**Tabletop powered elbow trainer: product brief**

**Who and why**
- For people with a stiff elbow after injury or surgery, at home or in a small clinic.
- It bends and straightens the strapped-in arm slowly, many times a day, without a therapist.

**Movement**
- Range: -10 to 150 degrees, at 6.8 degrees a second.
- Torque: 14 N m rated, 17 N m peak, with a 2.5 kg forearm and hand on the machine. Force adjustable in steps.
- Holds a stretch for 15 minutes, also without power.
- The upper-arm rest sets by hand, without tools, from level to 20 degrees up.
- The angle is readable on the machine.

**Fit**
- Forearm girth to 240 mm, upper arm to 330 mm.
- Upper arm no more than 190 mm above the table with its rest level.
- In use, at most 580 mm long, 230 mm wide and 480 mm high, without remote and leads.
- Mass under 8 kg, so that one person can carry it.

**Safety and loads**
- Survives a patient leaning on the forearm rest with 150 N, and 100 N on the upper-arm rest.
- A control fault must not drive the elbow with more than 25 N m.
- Hand remote on at least 1 m of lead, with a stop that works without software.
- Gaps beside moving parts stay above 25 mm or below 8 mm, for fingers.

**Surroundings**
- Indoors; sweat, daily wiping with cleaner.
- Supply: outside 24 V medical adapter, 5.5 x 2.1 mm barrel plug, 24 W at most.

**Business**
- 1,500 a year.
- Works cost up to €220 each; all tooling together up to €40,000.
- Processes and suppliers are open.

**Design reasoning**

**What the arm asks of the drive**

The outermost place for the forearm's support is about 264 mm from the elbow axis. There a 2.5 kg forearm takes 24.5 N x 0.264 m = 6.5 N m. That leaves about 7.5 of the 14 N m for the stiff joint and the frame's own weight.

The harder case is a patient leaning. With 150 N on the outer bolts, 264 mm out, the axis sees 40 N m while the drive stands still. Strength follows from this number, motor size from the 14 N m.

**Turning a push into 160 degrees**

A geared motor on the axis is the obvious choice. It would have to lock 40 N m by itself and stand outside one wall. With a body some 60 mm long, the width becomes 80 + 60 + 100 = 240 mm, over the limit.

A bought 24 V push-rod actuator lies low in the base instead. Its screw locks itself, so a stretch is held without current or brake. It gives 1,500 N and a 70 mm stroke, and bears 2,500 N at rest.

A plain crank on that stroke would be 35 / sin 80° = 35.5 mm long. At the ends of the range its lever shrinks to 6.2 mm, and 14 N m would need 2,270 N. So the rod carries a rack under a 23-tooth, module 2 pinion. The lever is 23 mm at every angle, and the range takes 64.2 mm of stroke, with 2.9 mm spare at each end.

- Rated: 14 / 0.023 = 609 N, or about 720 N with 15% allowed for friction.
- Leaning: 39.6 / 0.023 = 1,720 N on the locked rod.
- Teeth: 1,720 / (16 x 2 x 0.33) = about 160 MPa on one C45 tooth.

Two moulded acetal case halves hang on the elbow's tube, hold the rack in mesh and hood the pinion.

**From pinion to forearm**

The pinion is pinned to a 30 mm aluminium torque tube between two links. Links, rails and bridge are one bent piece of 3 mm S235. Its neck is 27.5 mm deep, so 20 N m per link gives 20,000 / 378 = 53 MPa, and 106 MPa if one link takes it all.

Frame and tube turn in bronze bushes on two 10 mm steel stubs. Half the rod's force at 7 mm from the stub's flange gives about 75 MPa in its hollow section.

The patient's elbow lies about 80 mm above the machine's axis: 42 mm to the top of the cuff's foam, plus half an arm. A cradle fixed to the rails would drag along the skin by 80 x (sin 90° + sin 10°) = 94 mm. The cradle therefore rolls freely in slots with 120 mm of travel, on acetal rollers.

**Setting the upper arm**

The platform tilts about the same axis, so the elbow keeps the same distance from it at every setting. Its skirts fork over the torque tube and are locked there by acetal bushes. A sprung 5 mm plunger, 85 mm from the axis, drops into holes at 0, 10 and 20 degrees. At 20 N m it carries 235 N, or 12 MPa in shear. The fork's upper jaw is the slender spot; I estimate 120 to 160 MPa there, still to be tested. DC01 can be counted on for only 140, so the platform must change to S235.

The cuff stands 2 mm off the deck, so that its strap passes beneath and slides along the arm.

**Keeping fingers out**

The axis is 125 mm above the table. At -10 degrees the bridge then passes 25 mm over the nose's front wall. The actuator's gearcase lies low in the nose for the same reason. Beside each link, a turned-down cover edge and a 5 mm strip on the wall leave a slot of 7 mm. A guard under the platform tilts with it and closes the drive's bay.

**Sheet metal, because of the tooling limit**

A moulded housing 400 mm long would use up most or all of €40,000. At 1,500 a year, laser cutting and press-brake bending need no tool of their own. The housing is 1.5 mm steel and the stand 2 mm steel, both DC01. The covers, cuff and cradle, which take no welding, are 5052 aluminium to save mass. Bending asks for open corners and reliefs beside the lips, and threads in thin sheet for self-clinching nuts.

Moulds are kept for small pieces whose shape pays for them: case halves, rollers, sensor gear, remote shells and keypad. The deeper ones need draft: 0.6 degrees in the gear case, 3 degrees on the remote. Tube, stubs, bushes and anchor pin are turned, pinion and rack cut from C45. Pads are die-cut foam.

The actuator is pinned in two ears that hook over a box tube, welded across the housing. The ears are reamed in line through the lowest vent after welding.

**Stopping, sensing and wiring**

The actuator gives 1,500 N at 1.35 A. The board's hardware caps the current at 0.8 A, which is 890 N or 20 N m before friction. Should the motor bridge short, a separate trip opens the motor relay at 0.95 A. A normally closed stop button in the remote feeds the coil of the motor relay.

Limit switches in the motor lines open 0.75 degrees past the range, and rubber buffers meet at 2 degrees. The bending switch and buffers ride on the platform, so they keep this order when it tilts. A potentiometer geared 23:16 reads the elbow over 230 of its 300 degrees.

The motor lead runs in clips along the floor. The sensor and bend-switch leads hang in loops under the platform. A lid roofs the board against drips.

**Assembly and service**

Tube, pinion, actuator, platform and frame are built on the bench. This core is lowered into the housing, where flats on the stubs drop into slots in the walls. The anchor pin, pivot screws and brace screws hold it; nose cover, index plunger, lid and rear panel follow. With these undone and the leads unplugged and freed from the floor's clips, the core lifts out again.

**Check against the brief**

- Range: missed. Only the empty frame meets it, with the rest level; bending a strapped-in arm past 120 degrees is to be tested. At 150 the cradle lies at most 264 x sin 150° = 132 mm above the axis and the upper arm's top at 118, so no forearm fits between. With the elbow 80 mm above the axis, the rails do not stay parallel to the forearm: the cradle must swivel with it, and the frame's limits must be worked out from the arm's own angle. Missed when the rest is tilted: at 10 and 20 degrees the arm straightens only to 0 and 10. Reaching -10 at 20 would take the frame's tip 142 mm down, below the table; does the buyer need it?
- Speed: 3 mm/s at the rod gives 7.5 degrees a second; 6.8 under load is to be tested.
- Many times a day: not shown; the actuator's duty cycle and life under load have to be got from its maker.
- Torque: 890 N x 0.023 x 0.85 = 17.4 N m against the peak's 17, not shown: friction is a guess, and the motor's no-load current takes part of the 0.8 A. The cap must be set from the measured force. Nine lamps show the force level, but its steps need the controller's program, which is left out.
- Control fault: not shown for a shorted bridge. Any fault of the controller leaves 20 N m at most. A shorted motor bridge escapes that cap, so the separate trip opens the motor relay at 0.95 A, which is 1,500 x 0.95 / 1.35 = 1,056 N, or 24 N m; with only 3% to spare, the actuator's force at that current is to be measured and the trip set by it.
- Holding for 15 minutes: the self-locking screw serves it; to be tested.
- Tilt: met, 0 to 20 degrees by hand.
- Angle display: missed in part. Bare marks every 10 degrees from 0 to 150 would have to be counted, so a numeral is printed beside every third; -10 still needs a mark. Lines marked 10 and 20, printed on the platform's near skirt, come level with the wall's top edge at those tilts, which the user must add. A table must still turn the sum into the arm's own angle; it can be drawn up only when the range has been worked out from the arm.
- Girths: 270 and 370 mm, met.
- Upper-arm height: 167 mm, met.
- Size: 519 mm long and 429 mm high with the cradle at its outer stop, 201 mm wide over the knobs; met.
- Mass: estimated at 6.3 kg, though the pieces may add up to about 7.2 kg; to be weighed.
- Leaning, 150 N: 1,720 N against the rod's 2,500 N, with the stresses above; strength met by calculation, except for the acetal gear case, whose slide sees about 45 MPa and is to be tested. On a straight arm the load lies 146 mm ahead of the stand's front feet, and would rock the machine onto its nose, 4 mm up. Two 4 mm feet under the nose prevent that: the load's 150 N x 24 mm = 3.6 N m ahead of them stands against the machine's own 62 N x about 200 mm = 12 N m behind them. With the frame upright the lean is missed: pushed ahead, 150 N x 389 mm = 58 N m tips the machine, so it needs a table clamp.
- Upper-arm rest, 100 N: about 30 MPa in the cuff plate; the platform's fork is to be tested in S235. At the cuff's rear end the load lies 64 mm behind the feet; the clamp must be worked out for this too.
- Remote: 1.2 m lead and a stop without software, met.
- Finger gaps: missed in places. The rails' roller slots are 11 mm wide and must be covered. The bridge's 25 mm over the nose has no margin. The axis must rise 10 mm, taking the upper arm to 177. That steepens the actuator and lifts its motor into the nose cover, so cover, walls and scale have to be worked out with it. The rails pass the edges of walls, nose corners and deck, and close on the bending buffers. Only the current limit and stop button guard there. Sensitive edges must cut the motor there as the limit switches do, with the bending buffers set back to make room for theirs; their force on fingers is to be tested.
- Supply: 0.8 A x 24 V = 19 W for the motor, under 24 W with the electronics; met.
- Sweat and cleaner: powder coat and board lid serve it, but the housing is vented, and the pads' foam must be specified as closed-cell; to be tested.
- Cost: not costed; works cost and tooling have to be worked out before release. Sheet metal without tools, a bought actuator and only small moulds serve it.

**Arm and fingers still at risk**

The swivelling cradle with its new limits, the angle table, the mark for -10, the higher axis, the S235 platform, the slot covers, the table clamp and the sensitive edges with their set-back buffers aren't in the model that follows; all of them hold up its release.

design.py (build123d, millimetres) builds the pieces and their assembly, and ends with product, the parts list, where each made piece names the folder of its shop programs. Its other words: bodies: what moves as one, the first standing still; joins: how the copies of a body hold; joints: a tree, each at 0 in the pose drawn; after: joints that move first; holds_by: the pair that keeps a setting, or hand, or load; flexible: thin and springy; stops: copies that meet at the end of a range; loops: pins that close a linkage; couples: gears, screws, belts and cables; followers: pushed along until they touch; cables: drawn only; order: each copy with the way it comes from, and how far; show: about six seconds of the product at work; pushed: stays until it is moved on; bends: pressed aside as the other moves; carries: the load of its use; yearly: how many are made in a year; spec: the ratings, loads, sizes and flows of such a product; drives: what moves each axis; tools: tool points with their payload. Part 1 of 3:

FILE: design.py
"""Tabletop powered elbow trainer. X runs from nose to rear, zero on the elbow axis; Y across; Z up from the table."""

from math import acos, asin, atan2, cos, degrees, dist, hypot, pi, radians, sin, sqrt, tan

from build123d import *


SIDES = (-1, 1)  # near, far
THIN, SHEET, PLATE, FOAM = 1.5, 2, 3, 5  # stock thicknesses
CLEAR = {3: 3.4, 4: 4.5, 5: 5.5, 6: 6.6}  # clearance holes
CLINCH = {4: (5.4, 7.9, 2), 5: (6.4, 8.7, 2), 6: (8.7, 11, 4)}  # self-clinching nuts: shank, body, height
STANDOFF = {3: 4.2, 6: 8.7}  # self-clinching standoffs: barrel

# Axes
AXIS_Z = 125
ELBOW_MIN, ELBOW_MAX, ELBOW = -10, 150, 90  # range, and the angle as drawn
TRIP, OVERRUN = 0.75, 2  # degrees from the end of the range to where its limit switch opens, and to its buffer
TILT_MAX, TILT_STEP = 20, 10  # platform
PIN, PIN_LEAD, FIT, EDGE = 8, 1, 0.05, 0.3  # anchor pin, its lead-in, the play of turned fits, a broken edge

# Stand
STAND_Y = 80  # half width
STAND_FRONT, STAND_REAR, STAND_TOP, STAND_TOE = -143, 138, 153, 21
STAND_R = 45
FOOT_D, FOOT_H, FOOT_X, FOOT_Y = 30, 2, 118, 60
STAND_WINDOW = (200, 122)  # in the floor
OCTAGON, OCTAGON_R = (82, 81), 17
STRIPES, STRIPE_W, STRIPE_LEAN = [(-22.5, 26, 52), (2, 26, 38), (51, 26, 9)], 7.5, 77  # x and z of the foot, length
STAR, STAR_R, STAR_ROUND = (28.5, 39), (14, 7), (0.5, 9)  # at the points and between them
DROP = [(76.5, 25, 3.5), (92, 22.5, 1.6)]
KNOB, KNOB_D, KNOB_H, KNOB_CAP = (-45, 87), 28, 18, 16
PANEL_Z, SWITCH_X, JACK_X, GLAND_X = 24, 58, 84, 110  # on the far side
PANEL_WINDOW = (80, 26)

# Housing
WALL_OUT = STAND_Y - SHEET - 0.4  # room for both coats and both bends
WALL_IN = WALL_OUT - THIN
FLOOR_Z = FOOT_H + SHEET
FLOOR_TOP = FLOOR_Z + THIN
NOSE_FOOT_D, NOSE_FOOT_X, NOSE_FOOT_Y = 20, -240, 45  # as high as the gap under the nose, so that a leaning patient can't rock the machine
NOSE, NOSE_TOP, NOSE_R, NOSE_RAKE, NOSE_SHOULDER = -265, 91, 8, 62, 61
SILL_Z, SILL_Y, CORNER_Z = 12.5, 60, 29  # the front wall stays 25 under the bridge at -10 degrees
SLOPE_X, SLOPE = -130, 27  # the sloping edge, against which the scale is read
REAR, REAR_TOP, REAR_LEDGE, RETURN_TOP = 133, 78, 118, 70  # the panel ends 26 under the skirts
VENT_X, VENT_Z, VENT_PITCH, VENT = -205, 42, 18.5, (60, 9.5)
NOSE_SCREWS = [(-205, 82), (-153, 82)]
REAR_SCREWS = [(side * 66, z) for side in SIDES for z in (22, 60)]  # y, z
COVER_FRONT, COVER_RISE, COVER_KINK, COVER_TAIL = (-215, 54.5), 12, -99, 3  # it stays 25 from bridge and cradle at -10 degrees, and ends under the platform's lip
COVER_Y, COVER_RAMP_Y, COVER_NOTCH = WALL_IN - 3.6, 58, (39, 35)  # half widths before and behind the kink; width and top of the notch for the anchor
COVER_WING, COVER_FINGER = (46, 109), (73, NOSE_TOP - 1.5)  # span of the flanges at the walls; lower and upper edge of the finger that takes the screws
COVER_HEM_Y, COVER_HEM, COVER_HEM_ENDS = 64, 9, (6, 20)  # the turned-down sides beside the links: half width, depth, and room left at the kink and the hub
STRIP, STRIP_T, STRIP_START = (90, 8), 5, 6  # it narrows a link's slot to 7, which takes no finger
ANCHOR = (-213, VENT_Z - VENT_PITCH)  # the actuator's fixed eye: drill, reamer and pin reach it through the lowest vents
ANCHOR_GAP, ANCHOR_R = 21, 8
BEARER, BEARER_X, BEARER_MITRE = (20, 10), -226, 8  # the anchor's box tube across the nose; its ends lean out over the floor's bends to the walls
BUFFER_D, BUFFER_BORE, STOP_LENGTH = 20, 8, 12
LEAD_Y, CLIPS_X = -66, (-165, -130, -95)  # the motor lead on the floor

# Swing frame, lying at 0 degrees: X is minus the distance along the rail, Z is up
LINK_OUT = 68.5  # half width
LINK_IN = LINK_OUT - PLATE
REACH, RAIL_LOW, RAIL_HIGH, TIP_R = 284, -6, 30, 18
BRIDGE_W, BRIDGE_LOW = 32, -40
NECK, NECK_IN, NECK_OUT, NECK_ANGLE, KNEE_R = (-19, 6), 38.5, 66, 40, 50
HUB_R, CURL, THROAT = 19, (20, -20), (6, -72)  # where the neck curls in to the hub, outside and inside: radius and angle
SLOT_Z, SLOT_W, BOLT_R, BOLT_PITCH, TRAVEL = 11, 11, 123, 21, 120
SCALE_T, SCALE_MARGIN, SCALE_START, SCALE_END = 0.5, 0.7, -3.5, -25  # it starts at this height and ends at this angle
TICK_STEP, TICK_W, TICK_DEPTH = 10, 0.5, 0.3

# Rack and pinion: the rod works on a lever of 23 at every angle, so the range takes 64 of its 70
MODULE, PRESSURE_ANGLE, ROOT_R, PINION_TEETH, BACKLASH = 2, 20, 0.7, 23, 0.08
PITCH_R, TOOTH_PITCH = MODULE * PINION_TEETH / 2, MODULE * pi
RACK_W, RACK_LENGTH, RACK_GAPS, FIRST_GAP = 16, 100, 16, 5.75  # square bar; the last gap lies on its end
RACK_SPIGOT, RACK_RELIEF, RACK_THREAD = 22, (8.5, 2), 10  # M10 x 1
PITCH_LINE = RACK_W / 2 - MODULE  # above the rack's axis
RACK_DROP = PITCH_R + PITCH_LINE  # the rack's axis, under the elbow's
PINION_PIN, PINION_ANGLE = (6, 16), 222  # the pin lies in the part of the rim that neither rack nor sensor gear reaches
TUBE_D = 30  # torque tube
HUB_CIRCLE, HUB_SCREWS, HUB_PIN_ANGLE, HUB_PIN, HUB_THREAD = 11, (10, 100, 190), 280, (4, 12), 11  # radius and angles of screws and pin at each end
CASE_R, CASE_WALL, CASE_HUB, CASE_PLAY, CASE_DRAFT = 28, 3, 4, 0.2, 0.6  # gear case
CASE_HOOD, HOOD_ENDS = (27.4, 1.7), (46, 167)  # radius and wall; it reaches from the sensor gear to under the cover
CASE_ROUND, CASE_SLIDE, CASE_SCREW, CASE_BOSS, CASE_SPIGOT = 1.5, 28, (8, -42), 4.2, (5.6, 1.5)
CHEEK_Y = RACK_W / 2 + 0.3
CASE_Y, CASE_HUB_R = CHEEK_Y + CASE_WALL, TUBE_D / 2 + CASE_WALL

# Forearm cradle
CRADLE_Y, CRADLE_LOW, CRADLE_HIGH, CRADLE_R, CRADLE_SPAN = 63, -2, 22, 8, (112, 175)
LINER_SPAN, CRADLE_STRAP, CRADLE_SLOT_Y, STRAP_SAG = (106, 183), 144, 38, 5
ROLLER_D, ROLLER_FLANGE, ROLLER_BARREL, AXLE_D, AXLE_BORE, AXLE_LENGTH = 20, 1.8, 2, 7, 5.2, 8

# Upper-arm platform, about the elbow axis
DECK_Y, DECK_Z, DECK_FRONT, DECK_REAR, DECK_R = 62, 32, 2, 212, 6
SKIRT_LOW, SKIRT_R, LIP = -21, 30, 10
JAW, LOWER_JAW, JAW_LOW, KEYHOLE_ANGLE = 14, 40, -27, 184  # each skirt forks over the torque tube; the mouth is all but level, so that the stout lower jaw takes the index pin's thrust
JAW_TOP, JAW_ROOT_R = DECK_Z - DECK_R, 3  # the upper jaw reaches up to the skirt's bend
LOBE_WINDOW = (55, -20, 40)  # radius, angle, diameter
NOTCH_Y, NOTCH_ANGLE = 13.5, 155  # in the front lip and its pad, over the gear case
GUARD_X, GUARD_R, GUARD_LEAN, GUARD_END, GUARD_Y = 121, 121.5, -32, -43, (55.5, 73)  # half widths between the skirts and below them
GUARD_STUDS = [(106, side * 40) for side in SIDES]
PAD_Y, PAD_DROP = 44, 9
INDEX_R, GUIDE_R, INDEX_ANGLE, INDEX_D, INDEX_PULL = 85, 101, -27, 5, 5.5
BRACE_D, BRACE_PLAY, BRACE_THREAD, BRACE_SPIGOT, BLOCK_T, BLOCK_R = 10, 0.9, 16, (8, 3), 8, 9
CUFF_SPAN, CUFF_FLAT, CUFF_WING, CUFF_ANGLE, CUFF_LIFT = (56, 182), 30, 24, 20, 2
CUFF_Z = DECK_Z + CUFF_LIFT
CUFF_SLOT, CUFF_STRAP, CUFF_STRAP_TOP = (105, 14), 95, 86  # slot: length, and distance up the wing
CUFF_STUDS = [(x, side * 16) for x in (66, 172) for side in SIDES]
STRAP_W, STRAP_T, STRAP_SLOT = 38, 1.5, 5
LOOP, LOOP_WIRE, LOOP_R, LOOP_LEAN = (46, 19), 3, 4, 80  # centre line; the forearm loop lies over outward
EYE = (LOOP_WIRE + STRAP_T) / 2 + 0.05  # a strap's middle, round a loop's bar
PLY = STRAP_T + 0.1  # from one layer of a strap to the next
CUFF_LOOP, CRADLE_LOOP = (-54.5, DECK_Z + CUFF_LIFT / 2 + EYE), (-32, CRADLE_LOW + PLATE + FOAM + STRAP_T / 2 + EYE)  # y and z of each loop's lower bar
RING_R, RING_WIRE, RING_Y = 9.4, 1.3, -90

# Pins, stubs and bushes along Y
CLIP_D, CLIP_T = 6, 0.7  # DIN 6799 6
GROOVE = CLIP_T + 0.1
ANCHOR_SEAT = ANCHOR_GAP / 2 + PLATE + 0.4
ANCHOR_HALF = ANCHOR_SEAT + GROOVE + 3
END_PLAY = 0.5
BUSH_D, BUSH_PRESS, BUSH_FLANGE, BUSH_BARREL = 12, 0.05, (14, 3), 12
STUB_D, STUB_PLAY, STUB_LENGTH = 10, 0.1, 14  # the pressed bush closes by 0.04
STUB_FLANGE = (26, WALL_IN - LINK_OUT - BUSH_FLANGE[1] - END_PLAY)
SPIGOT_D, SPIGOT_FLATS, SPIGOT_PLAY, SPIGOT_HIGH = 12, 9, 0.2, 1.3  # it drops into a slot in the wall
SKIRT_BUSH, SKIRT_FLANGE, SKIRT_PLAY = (35, 3), (42, LINK_IN - DECK_Y - END_PLAY), 0.2
BRACE_LENGTH = 2 * WALL_IN - BLOCK_T

# Angle sensor: the elbow's range turns it through 230 of its 300 degrees
SENSOR_TEETH, SENSOR_BACKLASH, SENSOR_ANGLE = 16, 0.2, 16
SENSOR_Y, SENSOR_STUDS, SENSOR_SHAFT, SENSOR_FLAT, SENSOR_TAB = 12.5, [(33, 30), (49, 30)], 6, 1.5, 7.8
GEAR_Y, GEAR_T, GEAR_HUB = 1, 3, 5.5
SENSOR_CLIP = (88, 26)

# Limit switches: sealed miniature switches with a roller lever, holes 22.2 x 10.3
LIMIT, LIMIT_HOLES, LIMIT_HINGE, LIMIT_OUTLET = (27.8, 15.9, 10.3), [(-11.1, 5.15), (11.1, -5.15)], (-11, 10.2), (-6, -11)
LIMIT_ROLLER, LIMIT_ROLLER_D, LIMIT_FREE, LIMIT_SWING = (23, 13), 4.8, 5, 8  # the roller where the contact opens; the lever's degrees from free to there, and in all
LIMIT_SLOT, LIMIT_SPACER = 4, 3  # each slides in its slots, 5 degrees of the elbow either way
DOG, DOG_ANGLE, DOG_ROOT, DOG_R = (6, 20), 53, 7, 23  # the pin in the torque tube that works the bend's switch, and the radius at which it meets the roller
DOG_Y = LIMIT[2] / 2 + SHEET - DECK_Y

# Actuator, along X from its fixed eye
# Its gearcase lies behind the two lower vents, not the two upper ones, which leaves a finger's room under the bridge
ROD_D, ROD_LENGTH, ROD_THREAD, GEARCASE, MOTOR_END, TUBE_END = 20, 97, 20, (10, 37), 94, 140
CLOSED, STROKE = 144, 70  # from the eye to the rod's end face; 2.9 of the stroke is spare at each end
MOTOR_Y, MOTOR_D, OUTLET = -38, 36, (6, -48, 4)  # where the lead leaves its grommet

# Control board and remote
BOARD, BOARD_AT, BOARD_T, BOARD_POST = (104, 64), (23, -8), 1.6, 6
BOARD_HOLES = [(a * 47, b * 27) for a in SIDES for b in SIDES]
PLUGS = {"Supply plug": (-15, 24, 0), "Motor plug": (-46, -1, 90), "Sensor plug": (45, -4, 90), "Remote plug": (27, 25, 0),
         "Straight plug": (-46, 12, 90), "Bend plug": (-46, -14, 90)}  # x, y, turn
LID_X, LID_Y, LID_TOP, LID_LIP, LID_FOOT = (-48, 87), (-44.5, 36), 39.5, 8, -61  # the drip lid overhangs the board all round
LID_SCREWS = [(-5, -54), (65, -54)]
REMOTE, REMOTE_AT, REMOTE_R, REMOTE_WALL, REMOTE_DRAFT = (146, 48, 30), (-108, 150), 11, 2.2, 3
REMOTE_SPLIT, REMOTE_GAP, REMOTE_LIP, REMOTE_INLET, SCREW_SEAT = 12, 0.3, 2, 7, 14.6
KEY_BOARD, KEY_BOARD_X, KEY_BOARD_Z = (86, 38), 5, 18
REMOTE_POSTS = [(KEY_BOARD_X + a * 38, b * 14) for a in SIDES for b in SIDES]
KEYS, KEY_D = [(x, side * 10) for x in (-4, 10, 24) for side in SIDES], 9
LAMPS = [(-18, 3.4 * n) for n in range(-4, 5)]
MAT, MAT_T, SWITCH_H, KEY_GAP = (60, 36), 1, 2.5, 0.4
STOP_BUTTON_X, KEY_PLUG_X = -54, 40
WIRE_D, SIGNAL_D, LEAD_D, REMOTE_LEAD_D = 1.8, 3, 4, 4.5
CORD_X, CORD_PITCH, CORD_BAR, CORD_BITE = 59, 14, (7, 3), 0.5  # the clamp on the remote's lead: bar and saddle each bite so far into its jacket
CORD_SEAT = REMOTE_SPLIT + REMOTE_LEAD_D / 2
HANK_AT, HANK_R, HANK_QUARTERS = (70, 165), 45, 13  # the remote's lead, 1.2 m long, lies coiled on the table

LOW = (Align.CENTER, Align.CENTER, Align.MIN)
HIGH = (Align.CENTER, Align.CENTER, Align.MAX)


def polar(r, angle, about=(0, 0)):
    return about[0] + r * cos(radians(angle)), about[1] + r * sin(radians(angle))


def turned(point, angle):
    """A point of the side view, turned clockwise about the origin, as the elbow bends."""
    return polar(hypot(*point), degrees(atan2(point[1], point[0])) - angle)


def belt(wheels, closed=True):
    """The lines and arcs of a belt round wheels (x, y, radius); a negative radius turns right."""
    spans = []
    for a, b in zip(wheels, wheels[1:] + wheels[:1] * closed):
        slant = max(-1, min(1, (b[2] - a[2]) / dist(a[:2], b[:2])))
        heading = degrees(atan2(b[1] - a[1], b[0] - a[0]) - asin(slant))
        leave, meet = polar(a[2], heading - 90, a), polar(b[2], heading - 90, b)
        if dist(leave, meet) < 0.001:
            leave = meet = leave if b[2] else meet
        spans.append((leave, meet, polar(1, heading)))
    edges = []
    for (leave, meet, way), following in zip(spans, spans[1:] + [spans[0] if closed else None]):
        if leave != meet:
            edges.append(Edge.make_line(leave, meet))
        if following and meet != following[0]:
            edges.append(Edge.make_tangent_arc(meet, way, following[0]))
    return edges


def filleted(corners):
    """The wheels that round off corners (x, y, radius)."""
    wheels = []
    for before, (x, y, r), after in zip(corners[-1:] + corners, corners, corners[1:] + corners[:1]):
        heading = degrees(atan2(y - before[1], x - before[0]))
        turn = (degrees(atan2(after[1] - y, after[0] - x)) - heading + 180) % 360 - 180
        r = r if turn > 0 else -r
        wheel = (*polar(r / cos(radians(turn / 2)), heading + 90 + turn / 2, (x, y)), r)
        if not wheels or dist(wheel, wheels[-1]) > 0.001:  # two corners may share one half circle
            wheels.append(wheel)
    return wheels


def enclosed(wheels):
    face = Face(Wire(belt(wheels)))
    return face if face.normal_at().Z > 0 else -face


def outline(*corners):
    return enclosed(filleted(list(corners)))


def ribbon(wheels, left, right=0):
    """The section of a strip that follows an open belt, so thick to its left and to its right."""
    one, other = (belt([(x, y, r - shift) for x, y, r in wheels], False) for shift in (left, -right))
    face = Face(Wire([*one, *other, Edge.make_line(one[0] @ 0, other[0] @ 0), Edge.make_line(one[-1] @ 1, other[-1] @ 1)]))
    return face if face.normal_at().Z > 0 else -face


def channel(half, web, edge, radius, thickness):
    """The section of a U by its outside: half width, level of the web, level of the legs' edges."""
    way = 1 if edge > web else -1
    return ribbon(filleted([(-way * half, edge, 0), (-way * half, web, radius), (way * half, web, radius), (way * half, edge, 0)]), thickness)


def across(y):
    """The side view's sketch plane at y; it extrudes toward the viewer."""
    return Plane.XZ.offset(-y)


def neck_point(depth, z):
    """The point at height z on the line of the link's neck that lies `depth` outside the neck's centre."""
    return NECK[0] - (depth + (z - NECK[1]) * cos(radians(NECK_ANGLE))) / sin(radians(NECK_ANGLE)), z


def world(point, angle=0):
    x, z = turned(point, angle)
    return x, z + AXIS_Z


def spur(teeth, backlash):
    """The outline of an involute wheel, with a tooth on +x."""
    pitch, angle = MODULE * teeth / 2, radians(PRESSURE_ANGLE)
    base, root, tip = pitch * cos(angle), pitch - 1.25 * MODULE, pitch + MODULE

    def half(r):
        roll = acos(base / r)
        return degrees((TOOTH_PITCH / 2 - backlash) / (2 * pitch) + tan(angle) - angle - tan(roll) + roll)

    blend = degrees(ROOT_R / root)
    with BuildSketch() as wheel:
        with BuildLine():
            for n in range(teeth):
                middle, following = 360 * n / teeth, 360 * (n + 1) / teeth
                for side in SIDES:
                    ThreePointArc(*[polar(r, middle + side * half(r)) for r in (base, (pitch + tip) / 2 - MODULE / 2, tip)])
                    neck = polar(root + ROOT_R, middle + side * half(base))
                    Line(polar(base, middle + side * half(base)), neck)
                    TangentArc(neck, polar(root, middle + side * (half(base) + blend)), tangent=polar(-1, middle + side * half(base)))
                RadiusArc(polar(tip, middle - half(tip)), polar(tip, middle + half(tip)), -tip)
                RadiusArc(polar(root, middle + half(base) + blend), polar(root, following - half(base) - blend), -root)
        make_face()
    return wheel.sketch


def guard_corners(inset=0):
    """The lower end and the kink of the guard's face, or of a line so far inside it."""
    x, r = GUARD_X - inset, GUARD_R - inset
    return polar(r / cos(radians(GUARD_END - GUARD_LEAN)), GUARD_END), (x, (r - x * cos(radians(GUARD_LEAN))) / sin(radians(GUARD_LEAN)))


def limit_place(touch, up):
    """The middle of a limit switch that opens when a face at `touch` bears on its roller; `up` is the angle from its body to its lever."""
    return polar(-LIMIT_ROLLER[0], up + 90, polar(-LIMIT_ROLLER[1] - LIMIT_ROLLER_D / 2, up, touch))


def limit_holes(middle, up):
    return [polar(along, up + 90, polar(above, up, middle)) for along, above in LIMIT_HOLES]


KNEE = neck_point(NECK_IN + KNEE_R, RAIL_HIGH - KNEE_R)  # centre of the blend from neck to rail
MESH = sqrt(dist(ANCHOR, (0, AXIS_Z)) ** 2 - RACK_DROP ** 2)  # along the rod, from the anchor to the pitch point
ROD_SLOPE = degrees(atan2(AXIS_Z - ANCHOR[1], -ANCHOR[0]) - atan2(RACK_DROP, MESH))
FEED = radians(PITCH_R)  # the rod's travel for a degree of the elbow
ROD_OUT = CLOSED + STROKE / 2 - FEED * (ELBOW - (ELBOW_MIN + ELBOW_MAX) / 2)
RACK_AT = MESH + FEED * (PINION_ANGLE - ELBOW - ROD_SLOPE - 270) + 2 * TOOTH_PITCH - FIRST_GAP  # its first gap takes the second tooth after the pinned one
SENSOR_AT = polar(PITCH_R + MODULE * SENSOR_TEETH / 2, SENSOR_ANGLE)
SENSOR_RATIO = PINION_TEETH / SENSOR_TEETH
SENSOR_TURN = SENSOR_ANGLE + SENSOR_RATIO * (SENSOR_ANGLE + ELBOW - PINION_ANGLE + 8.5 * 360 / PINION_TEETH)  # meshed so that the flat faces the terminals at mid range
HUB_HOLES, HUB_PIN_AT = [polar(HUB_CIRCLE, angle) for angle in HUB_SCREWS], polar(HUB_CIRCLE, HUB_PIN_ANGLE)
EAR_LEG = (BEARER_X + BEARER[0] / 2 + 0.1, ANCHOR[0] + ANCHOR_R)
KINK = (COVER_KINK, COVER_FRONT[1] + (COVER_KINK - COVER_FRONT[0]) * tan(radians(COVER_RISE)))
RAMP_LENGTH = sqrt(dist(KINK, (0, AXIS_Z)) ** 2 - (CASE_HUB_R + THIN) ** 2)  # from the kink to where the cover meets the gear case's hubs
RAMP_SLOPE = degrees(atan2(AXIS_Z - KINK[1], -KINK[0]) + atan2(CASE_HUB_R + THIN, RAMP_LENGTH))
INDEX, GUIDE = world(polar(INDEX_R, INDEX_ANGLE)), world(polar(GUIDE_R, INDEX_ANGLE))
STRAIGHT_STOP = world(neck_point(NECK_OUT + BUFFER_D / 2, -35), ELBOW_MIN - OVERRUN)  # on the housing
BENT_STOP = turned(polar(KNEE_R + BUFFER_D / 2, 60, KNEE), ELBOW_MAX + OVERRUN)  # on the platform, so that it follows the tilt
STRAIGHT_UP, BEND_UP = 90 - NECK_ANGLE - ELBOW_MIN + TRIP, 90 + DOG_ANGLE - ELBOW_MAX - TRIP
STRAIGHT_SWITCH = limit_place(world(neck_point(NECK_OUT, -41), ELBOW_MIN - TRIP), STRAIGHT_UP)  # on the far wall, under the link
BEND_SWITCH = limit_place(polar(-DOG[0] / 2, BEND_UP, polar(DOG_R, BEND_UP - 90)), BEND_UP)  # on the near skirt, so that it follows the tilt as its buffers do
STRAIGHT_HOLES, BEND_HOLES = limit_holes(STRAIGHT_SWITCH, STRAIGHT_UP), limit_holes(BEND_SWITCH, BEND_UP)
BOARD_Z = FLOOR_Z + BOARD_POST
CEILING = REMOTE[2] - REMOTE_WALL


# ---------------------------------------------------------------- base

def make_stand():
    shoulder = STAND_FRONT + STAND_TOP - STAND_TOE  # the wedge rises at 45 degrees
    with BuildPart() as stand:
        with BuildSketch(Plane.YZ.offset(STAND_FRONT)):
            add(channel(STAND_Y, FOOT_H, STAND_TOP, 2 * SHEET, SHEET))
        extrude(amount=STAND_REAR - STAND_FRONT)
        with BuildSketch(Plane.XZ):
            add(outline((STAND_FRONT, 0, 0), (STAND_REAR, 0, 0), (STAND_REAR, STAND_TOP, STAND_R), (shoulder, STAND_TOP, STAND_R), (STAND_FRONT, STAND_TOE, 25)))
        extrude(amount=STAND_Y, both=True, mode=Mode.INTERSECT)
        for side in SIDES:  # the far plate has windows for switch, sockets and the limit switch's screws
            with BuildSketch(across(side * (STAND_Y - SHEET / 2))):
                with Locations((0, AXIS_Z), KNOB):
                    Circle(7 / 2)
                with Locations(OCTAGON):
                    RegularPolygon(OCTAGON_R, 8)
                for x, z, length in STRIPES if side < 0 else STRIPES[:2]:
                    with Locations(polar(length / 2, STRIPE_LEAN, (x, z))):
                        SlotCenterToCenter(length, STRIPE_W, rotation=STRIPE_LEAN)
                add(outline(*[(*polar(STAR_R[n % 2], 180 + 36 * n, STAR), STAR_ROUND[n % 2]) for n in range(10)]))
                if side < 0:
                    add(enclosed(DROP))
                else:
                    with Locations((JACK_X, PANEL_Z)):
                        RectangleRounded(*PANEL_WINDOW, 4)
                    with Locations(*STRAIGHT_HOLES):
                        SlotCenterToCenter(LIMIT_SLOT, 8, rotation=STRAIGHT_UP)
            extrude(amount=SHEET, both=True, mode=Mode.SUBTRACT)
        with BuildSketch():
            RectangleRounded(*STAND_WINDOW, 15)
        extrude(amount=FLOOR_Z, mode=Mode.SUBTRACT)
    return stand.part


def nose_corner():
    """The far wall's round corner, whose top edge winds down toward the sill."""
    with BuildPart() as corner:
        with BuildSketch(Plane.XY.offset(FLOOR_Z + 4)):
            Circle(NOSE_R)
            Circle(NOSE_R - THIN, mode=Mode.SUBTRACT)
            Rectangle(NOSE_R, NOSE_R, align=(Align.MAX, Align.MIN), mode=Mode.INTERSECT)
        extrude(amount=NOSE_SHOULDER)
        for angle in range(-15, 106, 15):
            with BuildSketch(Plane.YZ.rotated((0, 0, angle))):
                with Locations((NOSE_R - 3, NOSE_SHOULDER + (CORNER_Z - NOSE_SHOULDER) * angle / 90)):
                    Rectangle(4, 60, align=Align.MIN)
        loft(mode=Mode.SUBTRACT)
    return corner.part.moved(Pos(NOSE + NOSE_R, WALL_OUT - NOSE_R))


def stub_slot():
    """The pivot stub's spigot drops down it by its flats, and seats on its round end"""
    half = (SPIGOT_FLATS + SPIGOT_PLAY) / 2
    with BuildSketch() as slot:
        with Locations((0, AXIS_Z)):
            Circle(SPIGOT_D / 2)
            Rectangle(2 * half, 2 * SPIGOT_D, mode=Mode.INTERSECT)
        Polygon(*[(side * x, z) for side in (1, -1) for x, z in ((half, AXIS_Z), (half, STAND_TOP - 6), (half + 2, STAND_TOP))[::side]], align=None)
    return slot.sketch


def make_housing():
    front, back, low = NOSE + NOSE_R, REAR - 2 * THIN, FLOOR_Z + 4
    brow = front + (NOSE_TOP - NOSE_SHOULDER) / tan(radians(NOSE_RAKE))
    crest = SLOPE_X + (STAND_TOP - NOSE_TOP) / tan(radians(SLOPE))
    corner, dropout = nose_corner(), stub_slot()
    with BuildPart() as housing:
        with BuildSketch(across(WALL_OUT)):  # far wall
            add(outline((front, low, 0), (back, low, 0), (back, STAND_TOP, STAND_R), (crest, STAND_TOP, STAND_R), (SLOPE_X, NOSE_TOP, 25), (brow, NOSE_TOP, 15), (front, NOSE_SHOULDER, 0)))
        extrude(amount=THIN)
        add(corner)
        with BuildSketch(Plane.YZ.offset(NOSE)):
            Polygon((SILL_Y + 0.5, low), (WALL_OUT - NOSE_R, low), (WALL_OUT - NOSE_R, CORNER_Z), (SILL_Y + 0.5, SILL_Z), align=None)
        extrude(amount=THIN)
        with BuildSketch(Plane.XY.offset(low)):  # return for the rear panel
            add(ribbon(filleted([(REAR, SILL_Y - 1, 0), (REAR, WALL_OUT, 2 * THIN), (back - 1, WALL_OUT, 0)]), THIN))
        extrude(amount=RETURN_TOP - low)
        mirror(about=Plane.XZ)
        with BuildSketch(Plane.YZ.offset(front + 2)):  # floor
            add(channel(WALL_OUT, FLOOR_Z, low + 1, 2 * THIN, THIN))
        extrude(amount=back - front - 4)
        with BuildSketch(Plane.XZ):  # sill
            add(ribbon(filleted([(NOSE, SILL_Z, 0), (NOSE, FLOOR_Z, 2 * THIN), (front + 3, FLOOR_Z, 0)]), THIN))
        extrude(amount=SILL_Y, both=True)
        with BuildSketch(Plane.XZ):  # through both walls
            with Locations((VENT_X, VENT_Z)), GridLocations(0, VENT_PITCH, 1, 3):
                SlotOverall(*VENT)
            with Locations(*NOSE_SCREWS):
                Circle(6 / 2)
            add(dropout)
            with Locations(KNOB, STRAIGHT_STOP):
                Circle(CLINCH[6][0] / 2)
            with Locations(GUIDE):
                Circle(CLEAR[6] / 2)
        extrude(amount=STAND_Y, both=True, mode=Mode.SUBTRACT)
        with BuildSketch(across(-WALL_IN)):
            with Locations(INDEX):
                Circle(8.4 / 2)  # plunger M8
        extrude(amount=THIN, mode=Mode.SUBTRACT)
        with BuildSketch(across(WALL_OUT)):  # rocker switch 19 x 13, barrel socket M8, gland M12
            with Locations((SWITCH_X, PANEL_Z)):
                Rectangle(19.2, 12.9)
            with Locations((JACK_X, PANEL_Z)):
                Circle(8.2 / 2)
            with Locations((GLAND_X, PANEL_Z)):
                Circle(12.5 / 2)
            with Locations(*STRAIGHT_HOLES):
                SlotCenterToCenter(LIMIT_SLOT, CLEAR[3], rotation=STRAIGHT_UP)
        extrude(amount=THIN, mode=Mode.SUBTRACT)
        with BuildSketch(Plane.YZ.offset(REAR)):
            with Locations(*REAR_SCREWS):
                Circle(CLINCH[4][0] / 2)
        extrude(amount=-THIN, mode=Mode.SUBTRACT)
        with BuildSketch(Plane.XY.offset(FLOOR_Z)):
            with Locations(*[(sum(EAR_LEG) / 2, side * (ANCHOR_GAP + PLATE) / 2) for side in SIDES]):
                Rectangle(EAR_LEG[1] - EAR_LEG[0] + 0.3, PLATE + 0.3)
            with Locations(*LID_SCREWS):
                Circle(CLEAR[4] / 2)
            with Locations(BOARD_AT), Locations(*BOARD_HOLES):
                Circle(STANDOFF[3] / 2)
        extrude(amount=THIN, mode=Mode.SUBTRACT)
    return housing.part


def slope_plane(point, angle):
    """The plane square to a slope of the side view, with its y up from the slope; it extrudes uphill."""
    return Plane((point[0], 0, point[1]), x_dir=(0, 1, 0), z_dir=(cos(radians(angle)), 0, sin(radians(angle))))


def make_nose_cover():
    """It lies just over the actuator, screwed to the walls in front; behind, it curves over the gear case's hubs and ends under the platform's lip"""
    front = filleted([(COVER_FRONT[0], FLOOR_TOP + BEARER[1] + 2, 0), (*COVER_FRONT, 2 * THIN), (*polar(-2 * THIN, COVER_RISE, KINK), 0)])
    kink = filleted([(*COVER_FRONT, 0), (*KINK, THIN), (*polar(RAMP_LENGTH, RAMP_SLOPE, KINK), 0)])[1]
    start, stop = (polar(u, COVER_RISE, COVER_FRONT) for u in COVER_WING)
    root = [polar(2, COVER_RISE + 90, p) for p in (start, stop)]
    (low, top), tip, curve = COVER_FINGER, NOSE_SCREWS[0][0] - 8, CASE_HUB_R + THIN
    with BuildPart() as cover:
        with BuildSketch(Plane.XZ):
            add(ribbon([*front[:2], kink, (0, AXIS_Z, -curve), (COVER_TAIL, AXIS_Z + curve, 0)], 0, THIN))
        extrude(amount=COVER_RAMP_Y, both=True)
        with BuildSketch(Plane.XZ):
            add(ribbon(front, 0, THIN))
        extrude(amount=COVER_Y, both=True)
        with BuildSketch(Plane.YZ.offset(COVER_FRONT[0])):
            RectangleRounded(COVER_NOTCH[0], 2 * COVER_NOTCH[1], 4)
        extrude(amount=THIN, mode=Mode.SUBTRACT)
        with BuildSketch(slope_plane(start, COVER_RISE)):
            add(channel(WALL_IN - 0.1, -THIN, 3, 2 * THIN, THIN))
        extrude(amount=COVER_WING[1] - COVER_WING[0])
        for y in (WALL_IN - 0.1, THIN + 0.1 - WALL_IN):
            with BuildSketch(across(y)):
                add(outline((*root[0], 0), (*root[1], 0), (*polar(9, COVER_RISE + 90, root[1]), 3), (NOSE_SCREWS[1][0], top, 0), (tip, top, 8), (tip, low, 8),
                            (root[0][0] - (low - root[0][1]) * tan(radians(COVER_RISE)), low, 3)))
                with Locations(*NOSE_SCREWS):
                    Circle(CLINCH[5][0] / 2, mode=Mode.SUBTRACT)
            extrude(amount=THIN)
        with BuildSketch(slope_plane(polar(COVER_HEM_ENDS[0], RAMP_SLOPE, KINK), RAMP_SLOPE)):
            add(channel(COVER_HEM_Y, 0, -COVER_HEM, 2 * THIN, THIN))
        extrude(amount=RAMP_LENGTH - sum(COVER_HEM_ENDS))
        with BuildSketch(Pos(0, 0, AXIS_Z) * Rot(0, -RAMP_SLOPE, 0)):  # the gear case's hood stands through it
            RectangleRounded(2 * sqrt((CASE_R + 1) ** 2 - CASE_HUB_R ** 2), 2 * CASE_Y + 1.4, 1)
        extrude(amount=CASE_R, mode=Mode.SUBTRACT)
    return cover.part


def make_slot_strip():
    """It is stuck to a wall, level with the cover's ramp"""
    with BuildPart() as strip:
        with BuildSketch():
            SlotCenterToCenter(*STRIP)
        extrude(amount=STRIP_T)
    return strip.part


def make_board_lid():
    """A roof over the control board: it stands on its near wall, and the leads pass under its three drip lips"""
    (front, back), (near, far), relief = LID_X, LID_Y, 2 * THIN + 0.5
    with BuildPart() as lid:
        with BuildSketch(Plane.YZ.offset(front + relief)):
            add(ribbon(filleted([(far, LID_TOP - LID_LIP, 0), (far, LID_TOP, 2 * THIN), (near, LID_TOP, 2 * THIN), (near, FLOOR_TOP + THIN, THIN), (LID_FOOT, FLOOR_TOP + THIN, 0)]), THIN))
        extrude(amount=back - front - 2 * relief)
        with BuildSketch(across(far - relief)):
            add(channel((back - front) / 2, LID_TOP, LID_TOP - LID_LIP, 2 * THIN, THIN).moved(Pos(sum(LID_X) / 2, 0)))
        extrude(amount=far - near - 2 * relief)
        fillet(lid.edges().filter_by(Axis.Z).group_by(Axis.Y)[0], 3)
        with Locations(*[(x, y, FLOOR_TOP + THIN) for x, y in LID_SCREWS]):
            Hole(CLINCH[4][0] / 2, THIN)
    return lid.part


def make_rear_panel():
    """Its ledge follows the platform's guard with a gap of 3 to 6 at every tilt"""
    with BuildPart() as panel:
        with BuildSketch(Plane.XZ):
            add(ribbon(filleted([(REAR + SHEET, FLOOR_TOP, 0), (REAR + SHEET, REAR_TOP, 2 * SHEET), (REAR_LEDGE, REAR_TOP, 0)]), SHEET))
        extrude(amount=WALL_IN - THIN, both=True)
        fillet(panel.edges().filter_by(Axis.X).group_by(Axis.Z)[0] + panel.edges().filter_by(Axis.Z).group_by(Axis.X)[0], 3)
        with BuildSketch(Plane.YZ.offset(REAR)):
            with Locations(*REAR_SCREWS):
                Circle(5 / 2)
            with Locations((0, (REAR_SCREWS[0][1] + REAR_SCREWS[1][1]) / 2)), GridLocations(12, 0, 7, 1):
                SlotOverall(45, 5, rotation=90)
        extrude(amount=SHEET, mode=Mode.SUBTRACT)
    return panel.part


def make_anchor_bearer():
    """A box tube from wall to wall, which leads the actuator's push into their planes"""
    with BuildPart() as bearer:
        with BuildSketch(Plane.XZ):
            RectangleRounded(*BEARER, THIN + 0.5)
            RectangleRounded(BEARER[0] - 2 * THIN, BEARER[1] - 2 * THIN, 0.5, mode=Mode.SUBTRACT)
        extrude(amount=WALL_IN, both=True)
        with BuildSketch(Plane.YZ):
            Trapezoid(2 * (WALL_IN - 0.1), BEARER[1], 90 - BEARER_MITRE, rotation=180)
        extrude(amount=BEARER[0], both=True, mode=Mode.INTERSECT)
    return bearer.part


def make_anchor_ear():
    """It hooks over the bearer, and its leg stands in a slot of the floor"""
    (front, back), toe, foot, top = EAR_LEG, BEARER_X - 2, FLOOR_Z + 0.3, FLOOR_TOP + BEARER[1]
    with BuildPart() as ear:
        with BuildSketch(Plane.XZ):
            add(enclosed([(front, foot, 0), (back, foot, 0), (*ANCHOR, ANCHOR_R), (toe, top + THIN, 0), (toe, top, 0), (front, top, 0)]))
            with Locations(ANCHOR):
                Circle(PIN / 2, mode=Mode.SUBTRACT)
        extrude(amount=PLATE)
    return ear.part


def make_cross_brace():
    """It ties the walls and runs in the platform's arc slots; its spigot, from z = 0 down, carries the index block"""
    d, long = BRACE_SPIGOT
    with BuildPart() as brace:
        Cylinder(BRACE_D / 2, BRACE_LENGTH, align=LOW)
        Cylinder((d - 2 * FIT) / 2, long, align=HIGH)
        rims = brace.edges().filter_by(GeomType.CIRCLE).group_by(Axis.Z)
        chamfer(rims[0] + rims[-1], EDGE)
        with Locations(Pos(0, 0, BRACE_LENGTH), Pos(0, 0, -long) * Rot(180, 0, 0)):
            Hole(6 / 2, BRACE_THREAD)  # M6
            Hole(5 / 2, BRACE_THREAD + 4)
    return brace.part


def make_index_block():
    """The plunger's seat, clamped between the near wall and the brace"""
    with BuildPart() as block:
        with BuildSketch(Plane.XZ):
            add(enclosed([(*INDEX, BLOCK_R), (*GUIDE, BLOCK_R)]))
            with Locations(INDEX):
                Circle(8 / 2, mode=Mode.SUBTRACT)  # M8
            with Locations(GUIDE):
                Circle(CLEAR[6] / 2, mode=Mode.SUBTRACT)
        extrude(amount=BLOCK_T)
        with Locations(Pos(GUIDE[0], 0, GUIDE[1]) * Rot(-90, 0, 0)):  # drilled for the brace's spigot
            Hole(BRACE_SPIGOT[0] / 2, BRACE_SPIGOT[1] + 0.5)
            with Locations((0, 0, -BRACE_SPIGOT[1] - 0.5)):
                Cone(0, BRACE_SPIGOT[0] / 2, BRACE_SPIGOT[0] / 2 / tan(radians(59)), align=HIGH, mode=Mode.SUBTRACT)
    return block.part


def lathe(*profile):
    """A round piece about Z from its half section (radius, z)."""
    with BuildPart() as piece:
        with BuildSketch(Plane.XZ):
            Polygon(*profile, align=None)
        revolve(axis=Axis.Z)
    return piece.part


def tube(outside, bore, length):
    with BuildPart() as piece:
        Cylinder(outside / 2, length, align=LOW)
        Hole(bore / 2)
    return piece.part


def make_anchor_pin():
    """It has a groove for a DIN 6799 6 clip at each end"""
    with BuildPart() as pin:
        Cylinder((PIN - FIT) / 2, 2 * ANCHOR_HALF)
        chamfer(pin.edges().filter_by(GeomType.CIRCLE), PIN_LEAD)
        with BuildSketch(Plane.XZ):
            with Locations(*[(CLIP_D / 2, side * (ANCHOR_SEAT + GROOVE / 2)) for side in SIDES]):
                Rectangle(PIN, GROOVE, align=(Align.MIN, Align.CENTER))
        revolve(axis=Axis.Z, mode=Mode.SUBTRACT)
    return pin.part


def make_pivot_stub():
    """Its flange, from z = 0 down, is drawn against the wall"""
    with BuildPart() as stub:
        Cylinder((SPIGOT_D - 2 * FIT) / 2, SPIGOT_HIGH, align=LOW)
        Cylinder(STUB_FLANGE[0] / 2, STUB_FLANGE[1], align=HIGH)
        Cylinder((STUB_D - STUB_PLAY) / 2, STUB_FLANGE[1] + STUB_LENGTH, align=HIGH)
        rims = stub.edges().filter_by(GeomType.CIRCLE).group_by(Axis.Z)
        chamfer([rims[0][0], rims[-2].sort_by(SortBy.RADIUS)[-1], rims[-1][0]], EDGE)
        with GridLocations(SPIGOT_FLATS + SPIGOT_D, 0, 2, 1):
            Box(SPIGOT_D, SPIGOT_D, SPIGOT_HIGH, align=LOW, mode=Mode.SUBTRACT)
        Hole(6 / 2)  # M6
    return stub.part


def make_link_bush():
    """It centres the link on the torque tube; its flange, from z = 0, takes the end thrust"""
    with BuildPart() as bush:
        Cylinder(BUSH_FLANGE[0] / 2, BUSH_FLANGE[1], align=LOW)
        Cylinder((BUSH_D + BUSH_PRESS) / 2, BUSH_BARREL, align=HIGH)
        Hole(STUB_D / 2)
        rims = bush.edges().filter_by(GeomType.CIRCLE).group_by(Axis.Z)
        chamfer(rims[0] + rims[-1], EDGE)
    return bush.part


def make_buffer():
    return tube(BUFFER_D, BUFFER_BORE, STOP_LENGTH - THIN)


# ---------------------------------------------------------------- rack and pinion

def make_rack():
    """Its shoulder is at x = 0 and its teeth point up; the spigot screws into the rod, and centres the range in the stroke."""
    flank, root = tan(radians(PRESSURE_ANGLE)), PITCH_LINE - 1.25 * MODULE
    with BuildPart() as rack:
        with BuildSketch():
            Polygon((0, 0), (0, RACK_RELIEF[0] / 2), (-RACK_RELIEF[1], RACK_RELIEF[0] / 2), (-RACK_RELIEF[1], RACK_THREAD / 2), (0.7 - RACK_SPIGOT, RACK_THREAD / 2),
                    (-RACK_SPIGOT, RACK_THREAD / 2 - 0.7), (-RACK_SPIGOT, 0), align=None)
        revolve(axis=Axis.X)
        Box(RACK_LENGTH, RACK_W, RACK_W, align=(Align.MIN, Align.CENTER, Align.CENTER))
        with BuildSketch(Plane.XZ) as gaps:
            with Locations(*[(FIRST_GAP + n * TOOTH_PITCH, 0) for n in range(RACK_GAPS)]):
                Polygon(*[(side * (TOOTH_PITCH / 4 + (z - PITCH_LINE) * flank), z) for side in (1, -1) for z in (root, RACK_W / 2 + 0.5)[::side]], align=None)
            fillet(gaps.vertices().group_by(Axis.Y)[0], ROOT_R)
        extrude(amount=RACK_W, both=True, mode=Mode.SUBTRACT)
    return rack.part


def make_pinion():
    """Its pin goes in along -x, where a tooth would stand."""
    teeth = spur(PINION_TEETH, BACKLASH)
    with BuildPart() as pinion:
        extrude(teeth, amount=RACK_W / 2, both=True)
        Hole(TUBE_D / 2)
        chamfer([edge for edge in pinion.edges().filter_by(GeomType.CIRCLE) if edge.is_closed], 2 * EDGE)
        with BuildSketch(Plane.YZ):
            Circle(PINION_PIN[0] / 2)
        extrude(amount=CASE_R, mode=Mode.SUBTRACT)
    return pinion.part


def make_torque_tube():
    """It lies on the elbow axis between the links, and carries pinion, gear case and platform. X and Y are the frame's side view."""
    with BuildPart() as shaft:
        Cylinder((TUBE_D - FIT) / 2, 2 * LINK_IN)
        Hole(BUSH_D / 2)
        chamfer(shaft.edges().filter_by(GeomType.CIRCLE), EDGE)
        for side in SIDES:
            with Locations(*[Pos(*at, side * LINK_IN) * Rot(90 - 90 * side, 0, 0) for at in HUB_HOLES]):
                Hole(4 / 2, HUB_THREAD)  # M4
                Hole(3.3 / 2, HUB_THREAD + 2)
            with Locations(Pos(*HUB_PIN_AT, side * LINK_IN) * Rot(90 - 90 * side, 0, 0)):
                Hole(HUB_PIN[0] / 2, HUB_THREAD)
        with BuildSketch(Plane.YZ.rotated((0, 0, PINION_ANGLE))):
            Circle(PINION_PIN[0] / 2)
        extrude(amount=TUBE_D, mode=Mode.SUBTRACT)
        with BuildSketch(Plane.YZ.rotated((0, 0, DOG_ANGLE))):
            with Locations((0, -DOG_Y)):
                Circle(DOG[0] / 2)
        extrude(amount=TUBE_D, mode=Mode.SUBTRACT)
    return shaft.part


def half_case(start, stop):
    """Half a case, its joint at z = 0: two hang on the torque tube, hold the greased rack in mesh on their slide, and hood the pinion between two angles."""
    (x, y), slide, draft = CASE_SCREW, -RACK_DROP - (RACK_W + CASE_PLAY) / 2, CHEEK_Y * tan(radians(CASE_DRAFT))
    hood, wall = CASE_HOOD
    with BuildPart() as case:
        with BuildSketch(Plane.XY.offset(CHEEK_Y)) as cheek:
            Circle(CASE_R)
            with Locations((0, y - CASE_BOSS - 1)):
                RectangleRounded(CASE_SLIDE + 2, CASE_R, CASE_BOSS + 1, align=(Align.CENTER, Align.MIN))
            fillet(cheek.vertices().group_by(Axis.Y)[-2], 3)
        extrude(amount=CASE_WALL)
        fillet(case.faces().sort_by(Axis.Z)[-1].edges(), CASE_ROUND)
        with Locations((0, 0, CASE_Y)):
            Cylinder(CASE_HUB_R, CASE_HUB, align=LOW)
        with BuildSketch(Plane.XY.offset(CHEEK_Y)) as walls:  # hood and slide
            Circle(hood)
            Circle(hood - wall, mode=Mode.SUBTRACT)
            Polygon((0, 0), polar(3 * CASE_R, start), polar(3 * CASE_R, stop), align=None, mode=Mode.INTERSECT)
            fillet(walls.vertices(), 0.5)
            with Locations((0, slide)):
                RectangleRounded(CASE_SLIDE, CASE_WALL - 0.5, 0.8, align=(Align.CENTER, Align.MAX))
        for face in walls.sketch.faces():
            extrude(face, amount=CHEEK_Y, dir=(0, 0, -1), taper=CASE_DRAFT)
        with Locations((-x, y), (x, y)):
            Cone(CASE_BOSS - draft, CASE_BOSS, CHEEK_Y, align=LOW)
        inside, outside = (case.faces().filter_by(Plane.XY).filter_by_position(Axis.Z, z, z).sort_by(SortBy.AREA)[-1] for z in (CHEEK_Y, CASE_Y))
        fillet([edge for face in (inside, outside) for root in face.inner_wires() for edge in root.edges()], 0.45)
        with Locations((x, y)):
            Cylinder(CASE_SPIGOT[0] / 2, CASE_SPIGOT[1], align=HIGH)
            Hole(3.1 / 2)
        with Locations((-x, y)):
            Cylinder(CASE_SPIGOT[0] / 2 + 0.1, CASE_SPIGOT[1] + 0.2, align=LOW, mode=Mode.SUBTRACT)
            Hole(2.3 / 2)
        Hole((TUBE_D + CASE_PLAY) / 2)
    return case.part


def make_gear_case():
    return half_case(*HOOD_ENDS)


def make_far_gear_case():
    return half_case(180 - HOOD_ENDS[1], 180 - HOOD_ENDS[0])


# ---------------------------------------------------------------- swing frame and cradle

def make_swing_frame():
    """Both links, both rails and the bridge, bent from one blank."""
    heel = BRIDGE_W - REACH
    with BuildPart() as frame:
        with BuildSketch(across(LINK_OUT)):
            add(enclosed([(-REACH, RAIL_LOW - 12, 0), (heel, RAIL_LOW - 12, 0), (heel + 6, RAIL_LOW - 6, -6), (*neck_point(NECK_OUT + 8, RAIL_LOW - 8), -8),
                          (*NECK, NECK_OUT), (*polar(NECK_OUT - CURL[0], CURL[1], NECK), CURL[0]), (0, 0, HUB_R), (*polar(NECK_IN - THROAT[0], THROAT[1], NECK), -THROAT[0]), (*NECK, -NECK_IN),
                          (*KNEE, KNEE_R), (TIP_R - REACH, RAIL_HIGH - TIP_R, TIP_R)]))
            with Locations((-BOLT_R - (BOLT_PITCH + TRAVEL) / 2, SLOT_Z)):
                SlotCenterToCenter(BOLT_PITCH + TRAVEL, SLOT_W, mode=Mode.SUBTRACT)
            Circle(BUSH_D / 2, mode=Mode.SUBTRACT)
            with Locations(HUB_PIN_AT):
                Circle(HUB_PIN[0] / 2, mode=Mode.SUBTRACT)
        extrude(amount=PLATE)
        chamfer([edge for edge in frame.edges().group_by(Axis.Y)[-1] if edge.is_closed], EDGE)
        with BuildSketch(across(LINK_OUT)):
            with Locations(*HUB_HOLES):
                Circle(CLEAR[4] / 2)
        extrude(amount=PLATE, mode=Mode.SUBTRACT)
        mirror(about=Plane.XZ)
        with BuildSketch(Plane.YZ.offset(-REACH)):
            add(channel(LINK_OUT, BRIDGE_LOW, RAIL_LOW - 11, 2 * PLATE, PLATE))
        extrude(amount=BRIDGE_W)
    return frame.part


def ticks():
    """Each tick lies along the housing's sloping edge at its angle: both its ends, in the frame's side view."""
    edge = (NOSE_TOP - AXIS_Z) * cos(radians(SLOPE)) - SLOPE_X * sin(radians(SLOPE))  # from the elbow axis
    rim, marks = NECK_OUT - 2, []
    for angle in range(0, ELBOW_MAX + 1, TICK_STEP):
        way = SLOPE + angle
        foot = polar(edge, way + 90)
        along, beside = turned((foot[0] - NECK[0], foot[1] - NECK[1]), way)
        lean = radians(way - 90 + NECK_ANGLE)
        on_straight = lean < asin(beside / rim)
        reach = (rim - beside * sin(lean)) / cos(lean) if on_straight else sqrt(rim ** 2 - beside ** 2)
        start = polar(-reach - along, way, foot)
        marks.append((start, polar(min(16 + angle / TICK_STEP, 22), way, start)))
    return marks

def make_near_scale():
    inner, outer, knee = NECK_IN + SCALE_MARGIN, NECK_OUT - SCALE_MARGIN, KNEE_R - SCALE_MARGIN
    with BuildPart() as scale:
        with BuildSketch(Plane.XZ):
            add(enclosed([(*neck_point(outer, SCALE_START), 0), (*NECK, outer), (*polar(outer, SCALE_END, NECK), 0), (*polar(inner, SCALE_END, NECK), 0),
                          (*NECK, -inner), (*KNEE, knee), (*polar(knee, 90 - NECK_ANGLE / 2, KNEE), 0)]))
        extrude(amount=SCALE_T)
        with BuildSketch(across(-SCALE_T)):
            for start, end in ticks():
                with Locations(((start[0] + end[0]) / 2, (start[1] + end[1]) / 2)):
                    Rectangle(dist(start, end), TICK_W, rotation=degrees(atan2(end[1] - start[1], end[0] - start[0])))
        extrude(amount=-TICK_DEPTH, mode=Mode.SUBTRACT)
    return scale.part


def make_far_scale():
    near = make_near_scale()
    with BuildPart() as scale:
        add(near)
        mirror(about=Plane.XZ, mode=Mode.REPLACE)
    return scale.part


def cradle_slots():
    with BuildSketch() as slots:
        with Locations(*[(-CRADLE_STRAP, side * CRADLE_SLOT_Y) for side in SIDES]):
            RectangleRounded(STRAP_W + 1, STRAP_SLOT, 1)
    return slots.sketch


def make_cradle():
    near, far = CRADLE_SPAN
    slots = cradle_slots()
    with BuildPart() as cradle:
        with BuildSketch(Plane.YZ.offset(-far)):
            add(channel(CRADLE_Y, CRADLE_LOW, CRADLE_HIGH, CRADLE_R, PLATE))
        extrude(amount=far - near)
        fillet(cradle.edges().filter_by(Axis.Y).group_by(Axis.Z)[-1], 5)
        with BuildSketch(Plane.XZ):
            with Locations((-BOLT_R, SLOT_Z), (-BOLT_R - BOLT_PITCH, SLOT_Z)):
                Circle(CLEAR[5] / 2)
        extrude(amount=CRADLE_Y, both=True, mode=Mode.SUBTRACT)
        extrude(slots, amount=PLATE, both=True, mode=Mode.SUBTRACT)
    return cradle.part


def make_cradle_liner():
    near, far = LINER_SPAN
    slots = cradle_slots()
    with BuildPart() as liner:
        with BuildSketch(Plane.YZ.offset(-far)):
            add(channel(CRADLE_Y - PLATE, CRADLE_LOW + PLATE, CRADLE_HIGH, 2 * FOAM, FOAM))
        extrude(amount=far - near)
        with BuildSketch():  # room for the thin nuts
            with Locations(*[(-BOLT_R - BOLT_PITCH / 2, side * CRADLE_Y) for side in SIDES]):
                RectangleRounded(BOLT_PITCH + 14, 2 * (PLATE + 2 * FOAM + 2.5), 2)
            add(slots)
        extrude(amount=CRADLE_HIGH, mode=Mode.SUBTRACT)
    return liner.part


def make_roller():
    """Half a roller: two meet in the rail's slot, with a flange on each side of it."""
    with BuildPart() as roller:
        Cylinder(ROLLER_D / 2, ROLLER_FLANGE, align=LOW)
        fillet(roller.edges().sort_by(Axis.Z)[-1], 0.6)
        Cylinder((SLOT_W - 0.4) / 2, ROLLER_BARREL, align=HIGH)
        Hole((AXLE_D + 0.2) / 2)
    return roller.part


def make_roller_axle():
    return tube(AXLE_D, AXLE_BORE, AXLE_LENGTH)


def strap(wheels):
    with BuildPart() as webbing:
        with BuildSketch(Plane.YZ):
            add(ribbon(wheels, STRAP_T / 2, STRAP_T / 2))
        extrude(amount=STRAP_W / 2, both=True)
    return webbing.part


def make_forearm_strap():
    """Sewn round the loop, it hangs slack under the cradle, and passes over the arm, through the loop and back onto its own pile. Let out, it takes a girth of 270."""
    (y, z), under, top = CRADLE_LOOP, CRADLE_LOW - STRAP_SAG - PLY / 2, 42
    bar = polar(LOOP[1], 90 + LOOP_LEAN, CRADLE_LOOP)
    arch, lip = (bar[0] + EYE + 28, top - 26), (STRAP_SLOT / 2 - CRADLE_SLOT_Y, z - 2 * EYE)
    return strap([(lip[0] - EYE, under + 3, 0), (*lip, -EYE), (y, z, EYE), (*lip, EYE + PLY), (lip[0] - EYE - PLY + 3, under + 3, 3), (CRADLE_SLOT_Y - 3, under + 3, 3),
                  (CRADLE_SLOT_Y - 20, top - 20, 20), (*arch, 26), (*bar, -EYE), (*arch, -26 - PLY), (CRADLE_SLOT_Y - 20, top - 20, -20 - PLY), (CRADLE_SLOT_Y + PLY, z - 1, 0)])


def make_upper_strap():
    """Sewn round the loop, it passes under the cuff plate, over the arm, through the loop and back onto its own pile. Let out, it takes a girth of 370."""
    (y, z), top = CUFF_LOOP, CUFF_STRAP_TOP - 2 * PLY
    under, rise, arch = z - EYE, 42, (y + EYE + 28, top - 28)
    crown = (rise - 32, top - 32)
    fold = polar(32.1 + PLY + EYE, 8, crown)  # the spare length is folded back
    return strap([(y + 19, under + PLY, 0), (y + 11, under + PLY + 6, -6), (y, z, EYE), (rise - 4, under + 4, 4), (*crown, 32),
                  (*arch, 28), (y, z + LOOP[1], -EYE), (*arch, -28 - PLY), (*crown, -32 - PLY), (*fold, EYE), (*crown, 32 + 2 * PLY), (0, top + 2 * PLY, 0)])


def wire(edges, d):
    """A round wire along edges that lie in the side view."""
    path = Plane.XZ * Wire(edges)
    with BuildPart() as piece:
        with BuildSketch(Plane(path @ 0, z_dir=path % 0)):
            Circle(d / 2)
        sweep(path=path)
    return piece.part


def make_strap_loop():
    """A bought loop, butt-welded shut."""
    half, high = LOOP[0] / 2, LOOP[1]
    return wire(belt(filleted([(half, 0, LOOP_R), (half, high, LOOP_R), (-half, high, LOOP_R), (-half, 0, LOOP_R)])), LOOP_WIRE)


# ---------------------------------------------------------------- platform

def make_platform():
    toe, play = INDEX_ANGLE - TILT_MAX - 8, degrees(BRACE_PLAY / 2 / GUIDE_R)  # the arc slot's ends meet the brace where the index holes are in line
    mouth = [polar(TUBE_D / 2 + 0.2, KEYHOLE_ANGLE + side * 90) for side in SIDES]
    tips = [polar(long, KEYHOLE_ANGLE, at) for long, at in zip((JAW, LOWER_JAW), mouth)]
    tab = [polar(11, BEND_UP - 90 + side * 45, BEND_HOLES[0]) for side in SIDES]
    end, kink = guard_corners(SHEET + 0.3)
    with BuildPart() as platform:
        with BuildSketch(Plane.YZ.offset(-LOWER_JAW)):
            add(channel(DECK_Y, DECK_Z, -GUIDE_R, DECK_R, SHEET))
        extrude(amount=DECK_REAR + LOWER_JAW)
        with BuildSketch(Plane.XZ):  # the fork
            add(outline((DECK_FRONT, DECK_Z, 0), (DECK_FRONT, JAW_TOP, JAW_ROOT_R), (-JAW, JAW_TOP, 10), (*tips[0], 2), (*mouth[0], 0), (*mouth[1], 0), (*tips[1], 4),
                        (*tab[0], 5), (*tab[1], 5), (JAW_LOW / tan(radians(toe)), JAW_LOW, 10), (*polar(GUIDE_R + 15, toe), 10), (*end, 10), (*kink, 10), (kink[0], SKIRT_LOW, 2),
                        (DECK_REAR, SKIRT_LOW, SKIRT_R), (DECK_REAR, DECK_Z, 0)))
            Circle((SKIRT_BUSH[0] + SKIRT_PLAY) / 2, mode=Mode.SUBTRACT)
            with PolarLocations(INDEX_R, TILT_MAX // TILT_STEP + 1, INDEX_ANGLE - TILT_MAX, TILT_MAX, endpoint=True):
                SlotCenterToCenter(1.2, INDEX_D + 0.6, mode=Mode.SUBTRACT)
            SlotArc(Edge.make_circle(GUIDE_R, start_angle=INDEX_ANGLE - TILT_MAX + play, end_angle=INDEX_ANGLE - play), BRACE_D + BRACE_PLAY, mode=Mode.SUBTRACT)
            with Locations(polar(*LOBE_WINDOW[:2])):
                Circle(LOBE_WINDOW[2] / 2, mode=Mode.SUBTRACT)
            with Locations(BENT_STOP):
                Circle(STANDOFF[6] / 2, mode=Mode.SUBTRACT)
        extrude(amount=DECK_Y, both=True, mode=Mode.INTERSECT)
        with BuildSketch(across(-DECK_Y)):  # slots for the limit switch
            with Locations(*BEND_HOLES):
                SlotCenterToCenter(LIMIT_SLOT, CLEAR[3], rotation=BEND_UP)
        extrude(amount=-SHEET, mode=Mode.SUBTRACT)
        with BuildSketch(Plane.XY.offset(DECK_Z)):  # reliefs beside the lips, and holes for the studs
            with Locations((DECK_FRONT, 0), (DECK_REAR - SHEET, 0)):
                RectangleRounded(2 * (DECK_R + 2), 2 * (PAD_Y + 2.5), 1)
            with Locations(*CUFF_STUDS):
                Circle(CLEAR[4] / 2)
            with Locations(*SENSOR_STUDS, *GUARD_STUDS):
                Circle(4 / 2)
        extrude(amount=-SHEET, mode=Mode.SUBTRACT)
        for x, way, spans in ((DECK_FRONT, 1, [(PAD_Y, NOTCH_Y), (-NOTCH_Y, -PAD_Y)]), (DECK_REAR - SHEET, -1, [(PAD_Y, -PAD_Y)])):  # lips, which the pads wrap
            for far, near in spans:
                with BuildSketch(across(far)):
                    add(ribbon(filleted([(x + way * (DECK_R + 3), DECK_Z, 0), (x, DECK_Z, DECK_R), (x, DECK_Z - LIP, 0)][::way]), SHEET))
                extrude(amount=far - near)
    return platform.part


def make_skirt_bush():
    """It locks a skirt's fork on the torque tube; its flange, from z = 0, spaces the skirt from the link"""
    with BuildPart() as bush:
        Cylinder(SKIRT_FLANGE[0] / 2, SKIRT_FLANGE[1], align=LOW)
        Cylinder(SKIRT_BUSH[0] / 2, SKIRT_BUSH[1], align=HIGH)
        Hole((TUBE_D + 2 * FIT) / 2)
        chamfer(bush.edges().group_by(Axis.Z)[0], EDGE)
    return bush.part
